**Hand-over: 2x overview objective**

I visited a microscope builder whose pathology customers want to see a whole tissue section before going in closer. They need a 2x plan apochromat objective, dry, for slides with or without a cover glass. They will take 2,000 a year. It is a premium product: image quality sells it, though cost is still watched.

**It must fit their stand**
- Nosepiece port M25 x 0.75, with a flat face for the objective to land on. Nothing may reach more than 5 mm into the port.
- Specimen 60 mm from that face, within 0.1 mm, so that users can change objectives without refocusing.
- The microscope's tube lens has a focal length of 200 mm. Magnification within 2%.
- No more than 34 mm across, to clear the neighbouring objectives.

**What the user needs**
- A 12.5 mm field on the specimen, sharp to the edge, from 436 to 656 nm at one focus setting.
- Detail of 4 micrometres resolved in green light.
- At least 7.5 mm free above the slide.
- No more than 210 g.

**Use**
- Screwed in and out by hand, with up to 400 N mm either way. This must not disturb the image.
- Rooms of 10 to 40 C.
- The outside is wiped with 70% ethanol, and the front lens is dabbed with tissue and a little alcohol. It is never soaked.

**Who makes it**
A precision turning shop with an optical assembly room. They grind no glass, and this volume won't pay for dedicated dies or moulds. Skilled assemblers are few, so each unit should need only a few adjustments, all within easy reach.

---

**What the numbers demand of the light path**

With a 200 mm tube lens, 2x means a focal length of 100 mm. Resolving 4 micrometres at 0.55 micrometres wavelength needs a numerical aperture of 0.61 x 0.55 / 4 = 0.084. I take 0.10, which gives 3.4 micrometres. The beam leaving the rear is then 2 x 0.10 x 100 = 20 mm wide, and that width has to pass through an M25 thread.

At the front, I put the tip 8.5 mm from the specimen. If the light cones from the field edge stood parallel to the axis, the opening would need 12.5 + 2 x 8.5 x 0.10 = 14.2 mm. I make it 14.4 mm.

**Fitting 100 mm of focal length into 60 mm**

A single positive group would sit 100 mm from the specimen, which is 40 mm behind the nosepiece face. Only 5 mm is allowed there. So the power is split: a positive front lens, negative groups in the middle that also flatten the field, and a positive lens at the rear.

An ordinary crown and flint pair brings two colours together, but the range here calls for three. The rear lens and one half of the doublet in front of it are therefore low-dispersion fluor crown, with an Abbe number of 95. In all there are two single lenses and three cemented doublets, eight elements, bought ground and coated with their radii, thicknesses and indices measured.

**Holding five groups on one axis**

The simplest barrel has stepped seats cut straight into it. Each lens needs about 0.05 mm of adhesive room a side, so it could sit that far off axis, and nothing would correct it afterwards.

Instead each group gets its own brass cell. The lens is bonded on a turned seat first. Then the cell is shifted on a centring chuck until the optical axis runs true, and its rim and both faces are cut in that one chucking. The adhesive gap no longer matters. The target is 0.002 mm between lens axis and rim.

Four of the five rims are 23.995 mm in a honed 24 mm bore, so their play is 0.005 mm. Each cell is cut to its own height, which sets the air gaps without shims or spacers. A spigot on each cell gives the chuck its hold. On all but the front cell it then nests in the next cell, with 0.2 mm clearance all round.

**Loading from the front**

The rear lens must be 21 mm across to pass the 20 mm beam, and its cell is 23.9 mm. Loading it from the rear would need a 24 mm bore through a mounting thread whose relief is 23.9 mm across, which leaves no wall. So the stack goes in from the front and stands on a ledge 1.2 mm in front of the shoulder.

A threaded clamp ring closes the stack. At 0.5 N m, with friction of 0.2 at thread and face, the effective lever is about 5 mm and the force about 100 N. It runs through the brass cells to the ledge and back through the body wall, never through glass. The wall's smallest section, at the clamp thread relief, is 87 mm2, so it sees 1.2 MPa.

**Two adjustments on the clamped stack, both from outside**

I expect the rear lens to be the most sensitive to sideways error. Its cell has 0.05 mm of room each way, and four 2 mm side holes let pins nudge it while the assembler watches a pinhole image. It is then bonded through the same holes. The doublet cells are bonded through two holes each, into a shallow groove round the rim.

Focus is the second adjustment. I estimate that 0.01 mm in the first air gap moves the focus by about 0.09 mm, so accurate cells alone may not hold 60 mm. Shims under the stack would mean taking it out again. Skimming the shoulder leaves the stack alone, and 0.2 mm of stock left on it gives 0.2 mm of adjustment either way. The rear end stands out 4.8 mm as drawn to leave room for this.

**A sleeve that keeps hands off the optics**

A one-piece outer body would leave ten adhesive holes open to ethanol and fingers. A separate sleeve covers them. It is guided on a 28.1 mm pilot, screws onto a 28 mm thread of 0.5 mm pitch, and stops when its inner step meets the front of the body.

Hand torque passes from sleeve to body through that thread and step; only soft sealant links the sleeve to the cells. Unscrewing the objective also tries to unscrew the sleeve, so the thread is locked with adhesive. At 400 N mm the locker carries 400 / 14 = 29 N over about 410 mm2, or 0.07 MPa. The mounting thread relief, 23.9 mm outside and 22 mm inside, sees about 0.5 MPa in shear.

The sleeve's lip stands 0.15 mm clear of the front cell. Soft black silicone fills the gap. It must be a neutral-curing grade, which gives off no acid onto brass or glass.

**Cutting the beam**

A 20 mm edge turned into the body would be bare, bright brass. A separate ring can be blackened all over. It screws into the rear of the body, with its sharp edge toward the lens and its wall falling away behind. It stands clear of the stack and carries no clamping load.

**Material and process**

All metal pieces are free-cutting brass, C360. Aluminium would be much lighter, but a bare aluminium mounting thread tends to gall with repeated use, and the mass limit allows brass. Everything is turned, since there is no money for dies and the fits need cutting anyway.

- **Body:** ledge, bore and outside are cut in one chucking. The side holes are drilled before honing, which removes their burrs. The bore and three of the four threads end in relief grooves; the stop's thread runs right through.
- **Sleeve:** matted on the cylinder, cut bright on the cone and tip, then plated with nickel and chrome, with the thread masked.
- **Cells:** blackened with stock left on, then finish-cut on rim and faces once the lens is in.
- **Clamp ring and stop:** turned, slotted for a pin spanner and blackened.

**Order of assembly**

1. Bond each lens group into its cell and finish-cut the cell.
2. Nest the cells on a post, front cell lowest, and lower the body over them.
3. Tighten the clamp ring.
4. Nudge the rear cell, screw in an aperture stop, test the image out to the field edge and take the stop out again. Then bond the cells and lacquer the ring.
5. Measure the focus, cap both ends and skim the shoulder.
6. Fit the aperture stop.
7. Apply sealant and thread locker, and screw on the sleeve.

**Check against the brief**

- **Port:** M25 x 0.75, standing out 4.8 mm as drawn, which meets the limit of 5 mm. At full skim it is 5.0 mm with no margin for turning errors, so that case is to be tested with a gauge on each unit, and the body's rear end must be shortened by the turning tolerance before release.
- **Specimen at 60 mm within 0.1 mm:** to be tested; each unit is skimmed to its own measured focus.
- **Magnification within 2%:** to be tested; the lens powers are set for 100 mm.
- **Diameter:** met, 30 mm against 34 mm.
- **Free distance:** met, 8.5 mm, and 8.3 mm at the worst skim or 8.1 mm over a cover glass, against 7.5 mm.
- **Cover glass or none:** met for sharpness; a 0.17 mm cover adds under 0.001 micrometres of spherical error, against a quarter wave of 0.14. It moves the focus by 0.17 x (1 - 1/1.52) = 0.06 mm, so the skim must aim midway.
- **Mass:** met, 187 g against 210 g.
- **4 micrometres in green:** to be tested; the aperture allows 3.4 micrometres.
- **Sharp field and colours:** to be tested. Depth of focus at the specimen is 0.55 / (2 x 0.10²) = 27.5 micrometres each way, and I estimate a focus spread of about 16.
- **Hand torque:** to be tested; the stresses are low, but the image must be shown to stay put.
- **10 to 40 C:** focus likely missed. From handbook values for fluor crown, I estimate that the rear lens alone shifts it by 32.5 x 0.00003 x 9 = 0.009 mm a degree, or 0.18 mm over 20 degrees. The whole stack's drift must be worked out, and cells or glasses changed to cancel it, before testing.
- **Wiping and dabbing:** to be tested. The seal is a thin line of silicone, so dipping stays forbidden.
- **Premium cost level and 2,000 a year:** not costed or timed; lens prices and hours per unit have to be worked out.
- **Few adjustments:** missed as a total. The clamped stack needs only two, both reached from outside before the sleeve goes on, but each of the five cells must first be centred on the chuck. To free those skilled hands, the cells must go to a lathe that finds the optical axis and shifts the chuck by itself; its price has to be weighed against 10,000 cells a year.

The weak spots stay open. The stop's neck is 0.5 mm thick and will not forgive a heavy spanner, so its tightening torque must be set. Its wall opens by 0.2 mm a side, while beams from the field edge lean out by 6.25 / 100 x 4.2 = 0.26 mm over its length, so they lose a sliver at the rear until the mouth is widened from 20.4 to 20.6 mm, which thins the neck to 0.4 mm. The sleeve's lip thins to 0.5 mm, and to 0.2 mm at its chamfered edge, so it can dent; the chamfer must shrink. The field edge has the least optical margin, and an occasional unit may fall short there. Each stack is therefore tested out to the field edge after the nudge and before bonding, with an aperture stop screwed in for the test, while a poor group can still be replaced by one cut to suit the rest; this costs one more measurement per unit. Once bonded and locked, the stack is not meant to be serviced.

The model that follows doesn't include the self-centring lathe, which would cut the same cells. The missed need for few adjustments holds up release until the lathe is settled or the buyer accepts the centring time, which I have yet to ask. The likely focus drift with temperature holds it up too, until it is worked out and cancelled.

design.py (build123d, millimetres) builds the pieces and their assembly, and ends with product, the parts list, where each made piece names the folder of its shop programs. Its other words: bodies: what moves as one, the first standing still; joins: how the copies of a body hold; order: each copy with the way it comes from, and how far; part_of: the larger machine; yearly: how many are made in a year; spec: the ratings, loads, sizes and flows of such a product.

FILE: design.py
import math
from collections import namedtuple
from itertools import accumulate

from build123d import *


# Heights are measured from the shoulder, which lands on the nosepiece, toward the specimen.
PARFOCAL = 60
WORKING_DISTANCE = 8.5
FOCAL_LENGTH = 100  # 2x with a 200 mm tube lens
NA = 0.1
TIP_Z = PARFOCAL - WORKING_DISTANCE
SKIM = 0.2  # the shoulder is skimmed on test, this far either way at most, until the focus lies at PARFOCAL
SHOULDER = 5 - SKIM  # above the rear end, which may reach 5 into the nosepiece
EDGE = 0.2  # broken edges
LEAD_IN = 0.3  # chamfer that starts a fine thread or a fit
FINE_PITCH = 0.5  # threads between the pieces
RELIEF_W, RELIEF_OVER = 1.5, 0.2  # groove where a thread runs out

# Aperture stop
STOP_D, STOP_FLANGE_H = 23.6, 1
STOP_BORE = 2 * NA * FOCAL_LENGTH  # the pupil
STOP_LAND, STOP_MOUTH = 0.2, 20.4  # knife edge, from which the wall falls away out of the beam
STOP_THREAD_D, STOP_H = 22, 4.2
STOP_NECK_D, STOP_NECK_W = 21.3, 1.2
SLOT_W, SLOT_REACH, SLOT_DEPTH = 1.5, 1.1, 0.6  # two spanner slots in stop and clamp ring

# Body
MOUNT_D, MOUNT_PITCH = 24.9, 0.75  # M25 x 0.75 objective thread, for a nosepiece port of 25
MOUNT_CHAMFER = 0.5
MOUNT_NECK_D, MOUNT_NECK_W = 23.9, 1.3  # thread relief at the shoulder
BODY_REAR_Z = STOP_FLANGE_H - SHOULDER
BODY_D, BODY_FRONT_Z = 27.3, 45.5
BORE_D, LEDGE_Z = 24, 1.2  # honed bore for the cells, and the ledge that they stand on
RUN_OUT_D, RUN_OUT_W = BORE_D + RELIEF_OVER, 1  # groove at the ledge for the hone
PILOT_D, PILOT_Z = 28.1, 11.5  # guides the rear of the sleeve and keeps thread locker off the shoulder
SLEEVE_THREAD_D, SLEEVE_THREAD_Z = 28, (PILOT_Z + RELIEF_W, 18)
CLAMP_THREAD_D, CLAMP_THREAD_Z = 25, 41.5
FUNNEL_D, FUNNEL_Z, FUNNEL_H = CLAMP_THREAD_D - FINE_PITCH, CLAMP_THREAD_Z - RELIEF_W, 1  # from the thread's crests into the bore
PORT_D = 2  # side holes for adhesive and for the pins that nudge the rear cell

# Sleeve
SLEEVE_D, SLEEVE_REAR_Z = 30, SKIM + 0.2
CONE_Z, TIP_D = TIP_Z - 6, 19.2
OPENING_D, OPENING_CHAMFER = 14.4, 0.3
LIP_Z = TIP_Z - 0.5  # underside of the lip round the opening
COUNTERBORE_D, COUNTERBORE_Z = PILOT_D + 0.1, PILOT_Z + 1
SLEEVE_BORE, SLEEVE_THREAD_END = 27.5, SLEEVE_THREAD_Z[1] + 1
SLEEVE_SEAT_D = 25.5  # step that lands on the front of the body
HOLLOW_D, HOLLOW_Z = 18.4, 50.6  # top of the inside cone

# Lens groups, rear to front: diameter, clear diameter, height of the rear vertex, radii (above 0: centred
# toward the specimen), thicknesses on the axis, optical glasses. They bring 436 to 656 nm to a focus at PARFOCAL
Group = namedtuple("Group", "d clear z radii thicknesses glasses")
REAR_LENS = Group(21, 20, -1.7, (15.8, -133), (5.6,), "S-FPL53 439950")
APO_DOUBLET = Group(18.5, 16.5, 4.5, (17.5, -40.9, 29), (4.8, 1.2), "S-FPL53 439950 + S-LAH66 773496")
MENISCUS_DOUBLET = Group(13.5, 12.6, 15.4, (-36.9, -13.2, -37.7), (2.3, 1.2), "S-TIM25 673321 + S-LAH58 883408")
NEGATIVE_DOUBLET = Group(10, 9.2, 31.4, (-9.2, 17.6, -28.5), (1.2, 2.1), "S-LAH55V 835427 + S-FTM16 593353")
FRONT_LENS = Group(16, OPENING_D, 47.4, (32.5, -35.7), (3.2,), "S-FTM16 593353")

# The stack, rear to front. Each cell is alignment-turned with its lens bonded in: rim and both faces run true to the optical
# axis within 0.002, and the faces set the air gaps that the measured glass asks for within 0.003.
# The front cell's faces take up the sum of these changes, so that its nose keeps its height.
CELL_D = BORE_D - 0.005  # matched to the gauged bore
FLOATING_D = BORE_D - 0.1  # the rear cell, which has room to be nudged until coma vanishes
BOND_PLAY = 0.1  # adhesive round a lens, on the diameter
SPIGOT_D, SPIGOT_BORE, SPIGOT_H = 21.6, 20, 3  # held by the centring chuck; it nests in the next cell
RECESS_D, RECESS_H = SPIGOT_D + 0.4, SPIGOT_H + 0.5  # round the spigot of the cell behind
THROAT_H = 1  # short wall in front of a lens seat
BOND_GROOVE_D, BOND_GROOVE_W = BORE_D - 0.2, 2  # in the rim of a doublet's cell, filled through the side holes
# Cells: lens group, rim diameter, heights of the rear and front face, diameter and depth of the adhesive well, side holes
Cell = namedtuple("Cell", "group d rear front well_d well_h ports")
REAR_CELL = Cell(REAR_LENS, FLOATING_D, LEDGE_Z, 6.2, RECESS_D, 1.5, 4)
APO_CELL = Cell(APO_DOUBLET, CELL_D, REAR_CELL.front, 13, RECESS_D, RECESS_H, 2)
MENISCUS_CELL = Cell(MENISCUS_DOUBLET, CELL_D, APO_CELL.front, 28, RECESS_D, RECESS_H, 2)
NEGATIVE_CELL = Cell(NEGATIVE_DOUBLET, CELL_D, MENISCUS_CELL.front, 35.5, RECESS_D, RECESS_H, 2)
FRONT_CELL = Cell(FRONT_LENS, CELL_D, NEGATIVE_CELL.front, 42, 18.4, 13.3, 0)
DOUBLET_CELLS = (APO_CELL, MENISCUS_CELL, NEGATIVE_CELL)
PORT_ROWS = [((cell.rear + cell.front) / 2, cell.ports) for cell in (REAR_CELL, *DOUBLET_CELLS)]
SEAL_GAP = 0.15  # black sealant between the front cell's nose and the sleeve's lip
NOSE_D, NOSE_Z = 20.4, 48.8  # the front cell's spigot, and the height where it begins to narrow
NOSE = [(d, z - FRONT_CELL.rear) for d, z in ((OPENING_D, LIP_Z - SEAL_GAP), (HOLLOW_D, HOLLOW_Z - SEAL_GAP), (NOSE_D, NOSE_Z))]
CLAMP_H, CLAMP_BORE = 3, 21


def section(*corners):
    """Half section of a round piece, from its corners as (diameter, height)."""
    with BuildSketch(Plane.XZ) as sketch:
        Polygon(*[(d / 2, z) for d, z in corners], align=None)
    return sketch.sketch


def band(inner, outer, low, high):
    """Half section of a plain ring."""
    return section((inner, low), (outer, low), (outer, high), (inner, high))


def rims(piece, *corners):
    """The round edges of a piece at these corners."""
    circles = piece.edges().filter_by(GeomType.CIRCLE)
    return [e for e in circles if any(math.dist((2 * e.radius, e.arc_center.Z), c) < 0.001 for c in corners)]


def spanner_slots(bore, z):
    """Outline of two opposite slots that open into a bore."""
    with BuildSketch(Plane.XY.offset(z)) as sketch:
        SlotOverall(bore + 2 * SLOT_REACH, SLOT_W)
    return sketch.sketch


def sag(radius, d):
    """Height of a lens face at diameter d above its vertex."""
    return radius - math.copysign(math.sqrt(radius**2 - d**2 / 4), radius)


def seat_height(cell):
    """Where the front face of the lens group rests, above the rear face of its cell."""
    group = cell.group
    return group.z + sum(group.thicknesses) + sag(group.radii[-1], group.clear) - cell.rear


def make_body():
    low, high = SLEEVE_THREAD_Z
    with BuildPart() as body:
        revolve(band(STOP_THREAD_D, BODY_D, 0, BODY_FRONT_Z))
        revolve(band(STOP_THREAD_D, MOUNT_D, BODY_REAR_Z, 0))
        revolve(band(MOUNT_NECK_D, MOUNT_D, -MOUNT_NECK_W, 0), mode=Mode.SUBTRACT)
        revolve(band(BODY_D, PILOT_D, 0, PILOT_Z))
        revolve(section((BODY_D, low), (SLEEVE_THREAD_D, low), (SLEEVE_THREAD_D, high - LEAD_IN), (BODY_D, high)))
        revolve(band(0, BORE_D, LEDGE_Z, BODY_FRONT_Z), mode=Mode.SUBTRACT)
        revolve(band(0, RUN_OUT_D, LEDGE_Z, LEDGE_Z + RUN_OUT_W), mode=Mode.SUBTRACT)
        revolve(band(0, CLAMP_THREAD_D, CLAMP_THREAD_Z, BODY_FRONT_Z), mode=Mode.SUBTRACT)
        revolve(band(0, CLAMP_THREAD_D + RELIEF_OVER, FUNNEL_Z, CLAMP_THREAD_Z), mode=Mode.SUBTRACT)
        revolve(section((BORE_D, FUNNEL_Z - FUNNEL_H), (FUNNEL_D, FUNNEL_Z), (BORE_D, FUNNEL_Z)), mode=Mode.SUBTRACT)
        chamfer(rims(body, (MOUNT_D, BODY_REAR_Z)), MOUNT_CHAMFER)
        chamfer(rims(body, (BODY_D, BODY_FRONT_Z)), LEAD_IN)
        chamfer(rims(body, (PILOT_D, 0)), EDGE)
        for z, count in PORT_ROWS:
            with Locations((0, 0, z)), PolarLocations(BORE_D / 2, count):
                Cylinder(PORT_D / 2, BORE_D / 4, rotation=(0, 90, 0), mode=Mode.SUBTRACT)
    return body.part


def make_sleeve():
    with BuildPart() as sleeve:
        revolve(section((0, SLEEVE_REAR_Z), (SLEEVE_D, SLEEVE_REAR_Z), (SLEEVE_D, CONE_Z), (TIP_D, TIP_Z), (0, TIP_Z)))
        revolve(section((0, SLEEVE_REAR_Z), (SLEEVE_BORE, SLEEVE_REAR_Z), (SLEEVE_BORE, BODY_FRONT_Z), (SLEEVE_SEAT_D, BODY_FRONT_Z),
                        (HOLLOW_D, HOLLOW_Z), (OPENING_D, LIP_Z), (OPENING_D, TIP_Z), (0, TIP_Z)), mode=Mode.SUBTRACT)
        revolve(band(0, COUNTERBORE_D, SLEEVE_REAR_Z, COUNTERBORE_Z), mode=Mode.SUBTRACT)
        revolve(band(0, SLEEVE_THREAD_D, COUNTERBORE_Z, SLEEVE_THREAD_END), mode=Mode.SUBTRACT)
        revolve(band(0, SLEEVE_THREAD_D + RELIEF_OVER, SLEEVE_THREAD_END, SLEEVE_THREAD_END + RELIEF_W), mode=Mode.SUBTRACT)
        chamfer(rims(sleeve, (OPENING_D, TIP_Z)), OPENING_CHAMFER)
        chamfer(rims(sleeve, (SLEEVE_D, SLEEVE_REAR_Z), (COUNTERBORE_D, SLEEVE_REAR_Z)), EDGE)
    return sleeve.part


def make_aperture_stop():
    with BuildPart() as stop:
        revolve(band(STOP_BORE, STOP_D, 0, STOP_FLANGE_H))
        revolve(band(STOP_BORE, STOP_THREAD_D, STOP_FLANGE_H, STOP_H))
        revolve(band(STOP_NECK_D, STOP_THREAD_D, STOP_FLANGE_H, STOP_FLANGE_H + STOP_NECK_W), mode=Mode.SUBTRACT)
        revolve(section((STOP_BORE, 0), (STOP_MOUTH, 0), (STOP_BORE, STOP_H - STOP_LAND)), mode=Mode.SUBTRACT)
        chamfer(rims(stop, (STOP_THREAD_D, STOP_H)), LEAD_IN)
        chamfer(rims(stop, (STOP_D, 0)), EDGE)
        extrude(spanner_slots(STOP_BORE, 0), SLOT_DEPTH, mode=Mode.SUBTRACT)
    return stop.part


def make_clamp_ring():
    with BuildPart() as ring:
        revolve(band(CLAMP_BORE, CLAMP_THREAD_D, 0, CLAMP_H))
        chamfer(rims(ring, (CLAMP_THREAD_D, 0), (CLAMP_THREAD_D, CLAMP_H)), LEAD_IN)
        extrude(spanner_slots(CLAMP_BORE, CLAMP_H), -SLOT_DEPTH, mode=Mode.SUBTRACT)
    return ring.part


def lens_room(cell):
    """Half section of the adhesive well and the pocket for a lens group, open to the rear and ending at the seat."""
    return band(0, cell.well_d, 0, cell.well_h) + band(0, cell.group.d + BOND_PLAY, 0, seat_height(cell))


def lens_cell(cell):
    """A ring that carries a lens group, with a spigot in front."""
    height = cell.front - cell.rear
    with BuildPart() as ring:
        revolve(band(cell.group.clear, cell.d, 0, height))
        revolve(band(cell.group.clear, SPIGOT_D, height, height + SPIGOT_H))
        revolve(band(0, SPIGOT_BORE, seat_height(cell) + THROAT_H, height + SPIGOT_H), mode=Mode.SUBTRACT)
        revolve(lens_room(cell), mode=Mode.SUBTRACT)
        if cell in DOUBLET_CELLS:
            revolve(band(BOND_GROOVE_D, BORE_D, (height - BOND_GROOVE_W) / 2, (height + BOND_GROOVE_W) / 2), mode=Mode.SUBTRACT)
        chamfer(rims(ring, (cell.d, 0), (cell.d, height)), EDGE)
    return ring.part


def make_rear_cell():
    return lens_cell(REAR_CELL)


def make_apo_cell():
    return lens_cell(APO_CELL)


def make_meniscus_cell():
    return lens_cell(MENISCUS_CELL)


def make_negative_cell():
    return lens_cell(NEGATIVE_CELL)


def make_front_cell():
    height = FRONT_CELL.front - FRONT_CELL.rear
    with BuildPart() as cell:
        revolve(band(OPENING_D, CELL_D, 0, height))
        revolve(section((OPENING_D, height), *NOSE, (NOSE_D, height)))
        revolve(lens_room(FRONT_CELL), mode=Mode.SUBTRACT)
        revolve(band(0, RECESS_D, 0, RECESS_H), mode=Mode.SUBTRACT)
        chamfer(rims(cell, (CELL_D, 0), (CELL_D, height)), EDGE)
    return cell.part


def make_lens(group, n=0):
    """Element n of a group, whose rear vertex is the origin. A hollow outer face has a flat land outside the clear diameter."""
    vertices = [0, *accumulate(group.thicknesses)]
    with BuildPart() as lens:
        with BuildSketch(Plane.XZ):
            with BuildLine():
                corners = []
                for k in (n, n + 1):
                    radius = group.radii[k]
                    hollow = (k == 0 and radius < 0) or (k == len(vertices) - 1 and radius > 0)
                    d = group.clear if hollow else group.d
                    face = ThreePointArc(*[(x / 2, vertices[k] + sag(radius, x)) for x in (0, d / 2, d)])
                    corners.append((group.d / 2, (face @ 1).Y))
                    if hollow:
                        Line(face @ 1, corners[-1])
                Line(*corners)
                Line((0, vertices[n]), (0, vertices[n + 1]))
            make_face()
        revolve()
        if n + 1 == len(group.thicknesses):  # bevel that clears the corner of the seat
            chamfer(rims(lens, (group.d, corners[1][1])), EDGE)
    return lens.part


def at(z):
    return Location((0, 0, SHOULDER + z))


def thread(male, d, low, high, pitch=FINE_PITCH):
    return {"male": male, "d": d, "pitch": pitch, "from": [0, 0, low], "to": [0, 0, high]}


def brass(folder, finish, *threads):
    return {"folder": folder, "material": "brass C360", "finish": finish, "threads": list(threads)}


def glass(group, grams):
    kind = "cemented doublet lens" if len(group.thicknesses) > 1 else "singlet lens"
    radii = " / ".join(map(str, group.radii))
    return {"bought": f"{kind} {group.d} mm, radii {radii}, glass {group.glasses}, coated 400-700 nm",
            "material": "glass", "finish": "clear glass", "grams": grams}


def bonded(name, cell, *lenses):
    return {"group": name, "steps": [{"put": [cell]}, {"put": list(lenses), "from": [0, 0, -1], "travel": 20}]}


if __name__ == "__main__":
    assembly = Compound(children=[
        at(0) * make_body(),  # Body-1
        at(0) * make_sleeve(),  # Sleeve-1
        at(-SHOULDER) * make_aperture_stop(),  # Aperture stop-1
        at(REAR_CELL.rear) * make_rear_cell(),  # Rear cell-1
        at(APO_CELL.rear) * make_apo_cell(),  # Apo cell-1
        at(MENISCUS_CELL.rear) * make_meniscus_cell(),  # Meniscus cell-1
        at(NEGATIVE_CELL.rear) * make_negative_cell(),  # Negative cell-1
        at(FRONT_CELL.rear) * make_front_cell(),  # Front cell-1
        at(FRONT_CELL.front) * make_clamp_ring(),  # Clamp ring-1
        at(REAR_LENS.z) * make_lens(REAR_LENS),  # Rear lens-1
        at(APO_DOUBLET.z) * make_lens(APO_DOUBLET, 0),  # Apo doublet rear lens-1
        at(APO_DOUBLET.z) * make_lens(APO_DOUBLET, 1),  # Apo doublet front lens-1
        at(MENISCUS_DOUBLET.z) * make_lens(MENISCUS_DOUBLET, 0),  # Meniscus doublet rear lens-1
        at(MENISCUS_DOUBLET.z) * make_lens(MENISCUS_DOUBLET, 1),  # Meniscus doublet front lens-1
        at(NEGATIVE_DOUBLET.z) * make_lens(NEGATIVE_DOUBLET, 0),  # Negative doublet rear lens-1
        at(NEGATIVE_DOUBLET.z) * make_lens(NEGATIVE_DOUBLET, 1),  # Negative doublet front lens-1
        at(FRONT_LENS.z) * make_lens(FRONT_LENS),  # Front lens-1
    ])

BLACK = "blackened brass"
FRONT, REAR = [0, 0, 1], [0, 0, -1]
GRIP = [SLEEVE_D / 2, 0, 30]
MOUNT_TURN = 4.5 * 360  # from the start of the thread until the shoulder lands

product = {
    "name": "Plan apochromat microscope objective 2x/0.10",
    "yearly": 2000,
    "part_of": "microscope",
    "pieces": {
        "Body": brass("body", "brass",
                      thread(True, MOUNT_D, BODY_REAR_Z, -MOUNT_NECK_W, MOUNT_PITCH),
                      thread(True, SLEEVE_THREAD_D, *SLEEVE_THREAD_Z),
                      thread(False, STOP_THREAD_D, BODY_REAR_Z, LEDGE_Z),
                      thread(False, CLAMP_THREAD_D, CLAMP_THREAD_Z, BODY_FRONT_Z)),
        "Sleeve": brass("sleeve", "satin chrome", thread(False, SLEEVE_THREAD_D, COUNTERBORE_Z, SLEEVE_THREAD_END)),
        "Aperture stop": brass("aperture_stop", BLACK, thread(True, STOP_THREAD_D, STOP_FLANGE_H + STOP_NECK_W, STOP_H)),
        "Clamp ring": brass("clamp_ring", BLACK, thread(True, CLAMP_THREAD_D, 0, CLAMP_H)),
        "Rear cell": brass("rear_cell", BLACK),
        "Apo cell": brass("apo_cell", BLACK),
        "Meniscus cell": brass("meniscus_cell", BLACK),
        "Negative cell": brass("negative_cell", BLACK),
        "Front cell": brass("front_cell", BLACK),
        # The lenses are ground to order by an optics shop, cemented true within 30 seconds of arc,
        # and come with their thicknesses, radii and indices measured.
        "Rear lens": glass(REAR_LENS, 4.4),
        "Apo doublet rear lens": glass(APO_DOUBLET, 2.9),
        "Apo doublet front lens": glass(APO_DOUBLET, 2.8),
        "Meniscus doublet rear lens": glass(MENISCUS_DOUBLET, 0.7),
        "Meniscus doublet front lens": glass(MENISCUS_DOUBLET, 1.4),
        "Negative doublet rear lens": glass(NEGATIVE_DOUBLET, 0.8),
        "Negative doublet front lens": glass(NEGATIVE_DOUBLET, 0.3),
        "Front lens": glass(FRONT_LENS, 1.2),
    },
    "bodies": {"objective": ["Body-1"]},
    "joins": [
        *[[f"{kind} doublet rear lens-1", f"{kind} doublet front lens-1", "glue"] for kind in ("Apo", "Meniscus", "Negative")],  # optical cement
        ["Rear lens-1", "Rear cell-1", "glue"],
        ["Apo doublet front lens-1", "Apo cell-1", "glue"],
        ["Meniscus doublet front lens-1", "Meniscus cell-1", "glue"],
        ["Negative doublet rear lens-1", "Negative cell-1", "glue"],
        ["Front lens-1", "Front cell-1", "glue"],
        ["Rear cell-1", "Body-1", "glue"],  # through the side holes, once it is centred
        *[[f"{kind} cell-1", "Body-1", "glue"] for kind in ("Apo", "Meniscus", "Negative")],  # in at one side hole until it shows at the other
        ["Clamp ring-1", "Body-1", "glue"],  # tightened to 0.5 N m, then locking lacquer
        ["Front cell-1", "Sleeve-1", "glue"],  # black neutral-curing (alkoxy) silicone sealant, which shuts the nose against solvent and dust
        ["Sleeve-1", "Body-1", "glue"],  # thread locker, so that the sleeve can unscrew the objective
    ],
    "order": [
        bonded("rear group", "Rear cell-1", "Rear lens-1"),
        bonded("apo group", "Apo cell-1", "Apo doublet rear lens-1", "Apo doublet front lens-1"),
        bonded("meniscus group", "Meniscus cell-1", "Meniscus doublet rear lens-1", "Meniscus doublet front lens-1"),
        bonded("negative group", "Negative cell-1", "Negative doublet rear lens-1", "Negative doublet front lens-1"),
        bonded("front group", "Front cell-1", "Front lens-1"),
        # Once alignment-turned, the cells are nested on a post and enter the bore as one, so that none can tip or fall.
        {"group": "stack", "steps": [{"put": ["@front group"]}, *[
            {"put": [f"@{kind} group"], "from": REAR, "travel": 10} for kind in ("negative", "meniscus", "apo", "rear")]]},
        {"put": ["@stack"]},
        {"put": ["Body-1"], "from": REAR, "travel": 55},
        {"put": ["Clamp ring-1"], "from": FRONT, "travel": 15},  # then the rear cell is nudged, the cells bonded, the shoulder skimmed
        {"put": ["Aperture stop-1"], "from": REAR, "travel": 10},
        {"put": ["Sleeve-1"], "from": FRONT, "travel": 55},
    ],
    "spec": {
        "size": [SLEEVE_D, SLEEVE_D, SHOULDER + TIP_Z],
        "grams": 187,
        "mates": [["Body-1", "M25 objective"]],
        "wetted": [],
        "meets": ["ethanol"],
        "range_c": [10, 40],
        "acts": [
            {"act": "lift", "mate": "bench", "from": 0, "to": 50, "grip": "Sleeve-1", "at": GRIP,
             "by": ["weight"], "curve": [[0, 0], [1, 1.85], [50, 1.85]], "source": "worked"},
            {"act": "screw into nosepiece", "mate": "M25 nosepiece", "from": 0, "to": MOUNT_TURN, "grip": "Sleeve-1", "at": GRIP,
             "hold": "nosepiece", "by": ["thread friction", "shoulder on the nosepiece"],
             "curve": [[0, 10], [MOUNT_TURN - 5, 20], [MOUNT_TURN, 300]], "source": "usual seating torque, 200 to 400 N mm"},
            {"act": "unscrew from nosepiece", "mate": "M25 nosepiece", "from": MOUNT_TURN, "to": 0, "grip": "Sleeve-1", "at": GRIP,
             "hold": "nosepiece", "by": ["shoulder on the nosepiece", "thread friction"],
             "curve": [[MOUNT_TURN, 250], [MOUNT_TURN - 5, 20], [0, 10]], "source": "estimated from the seating torque"},
        ],
    },
}
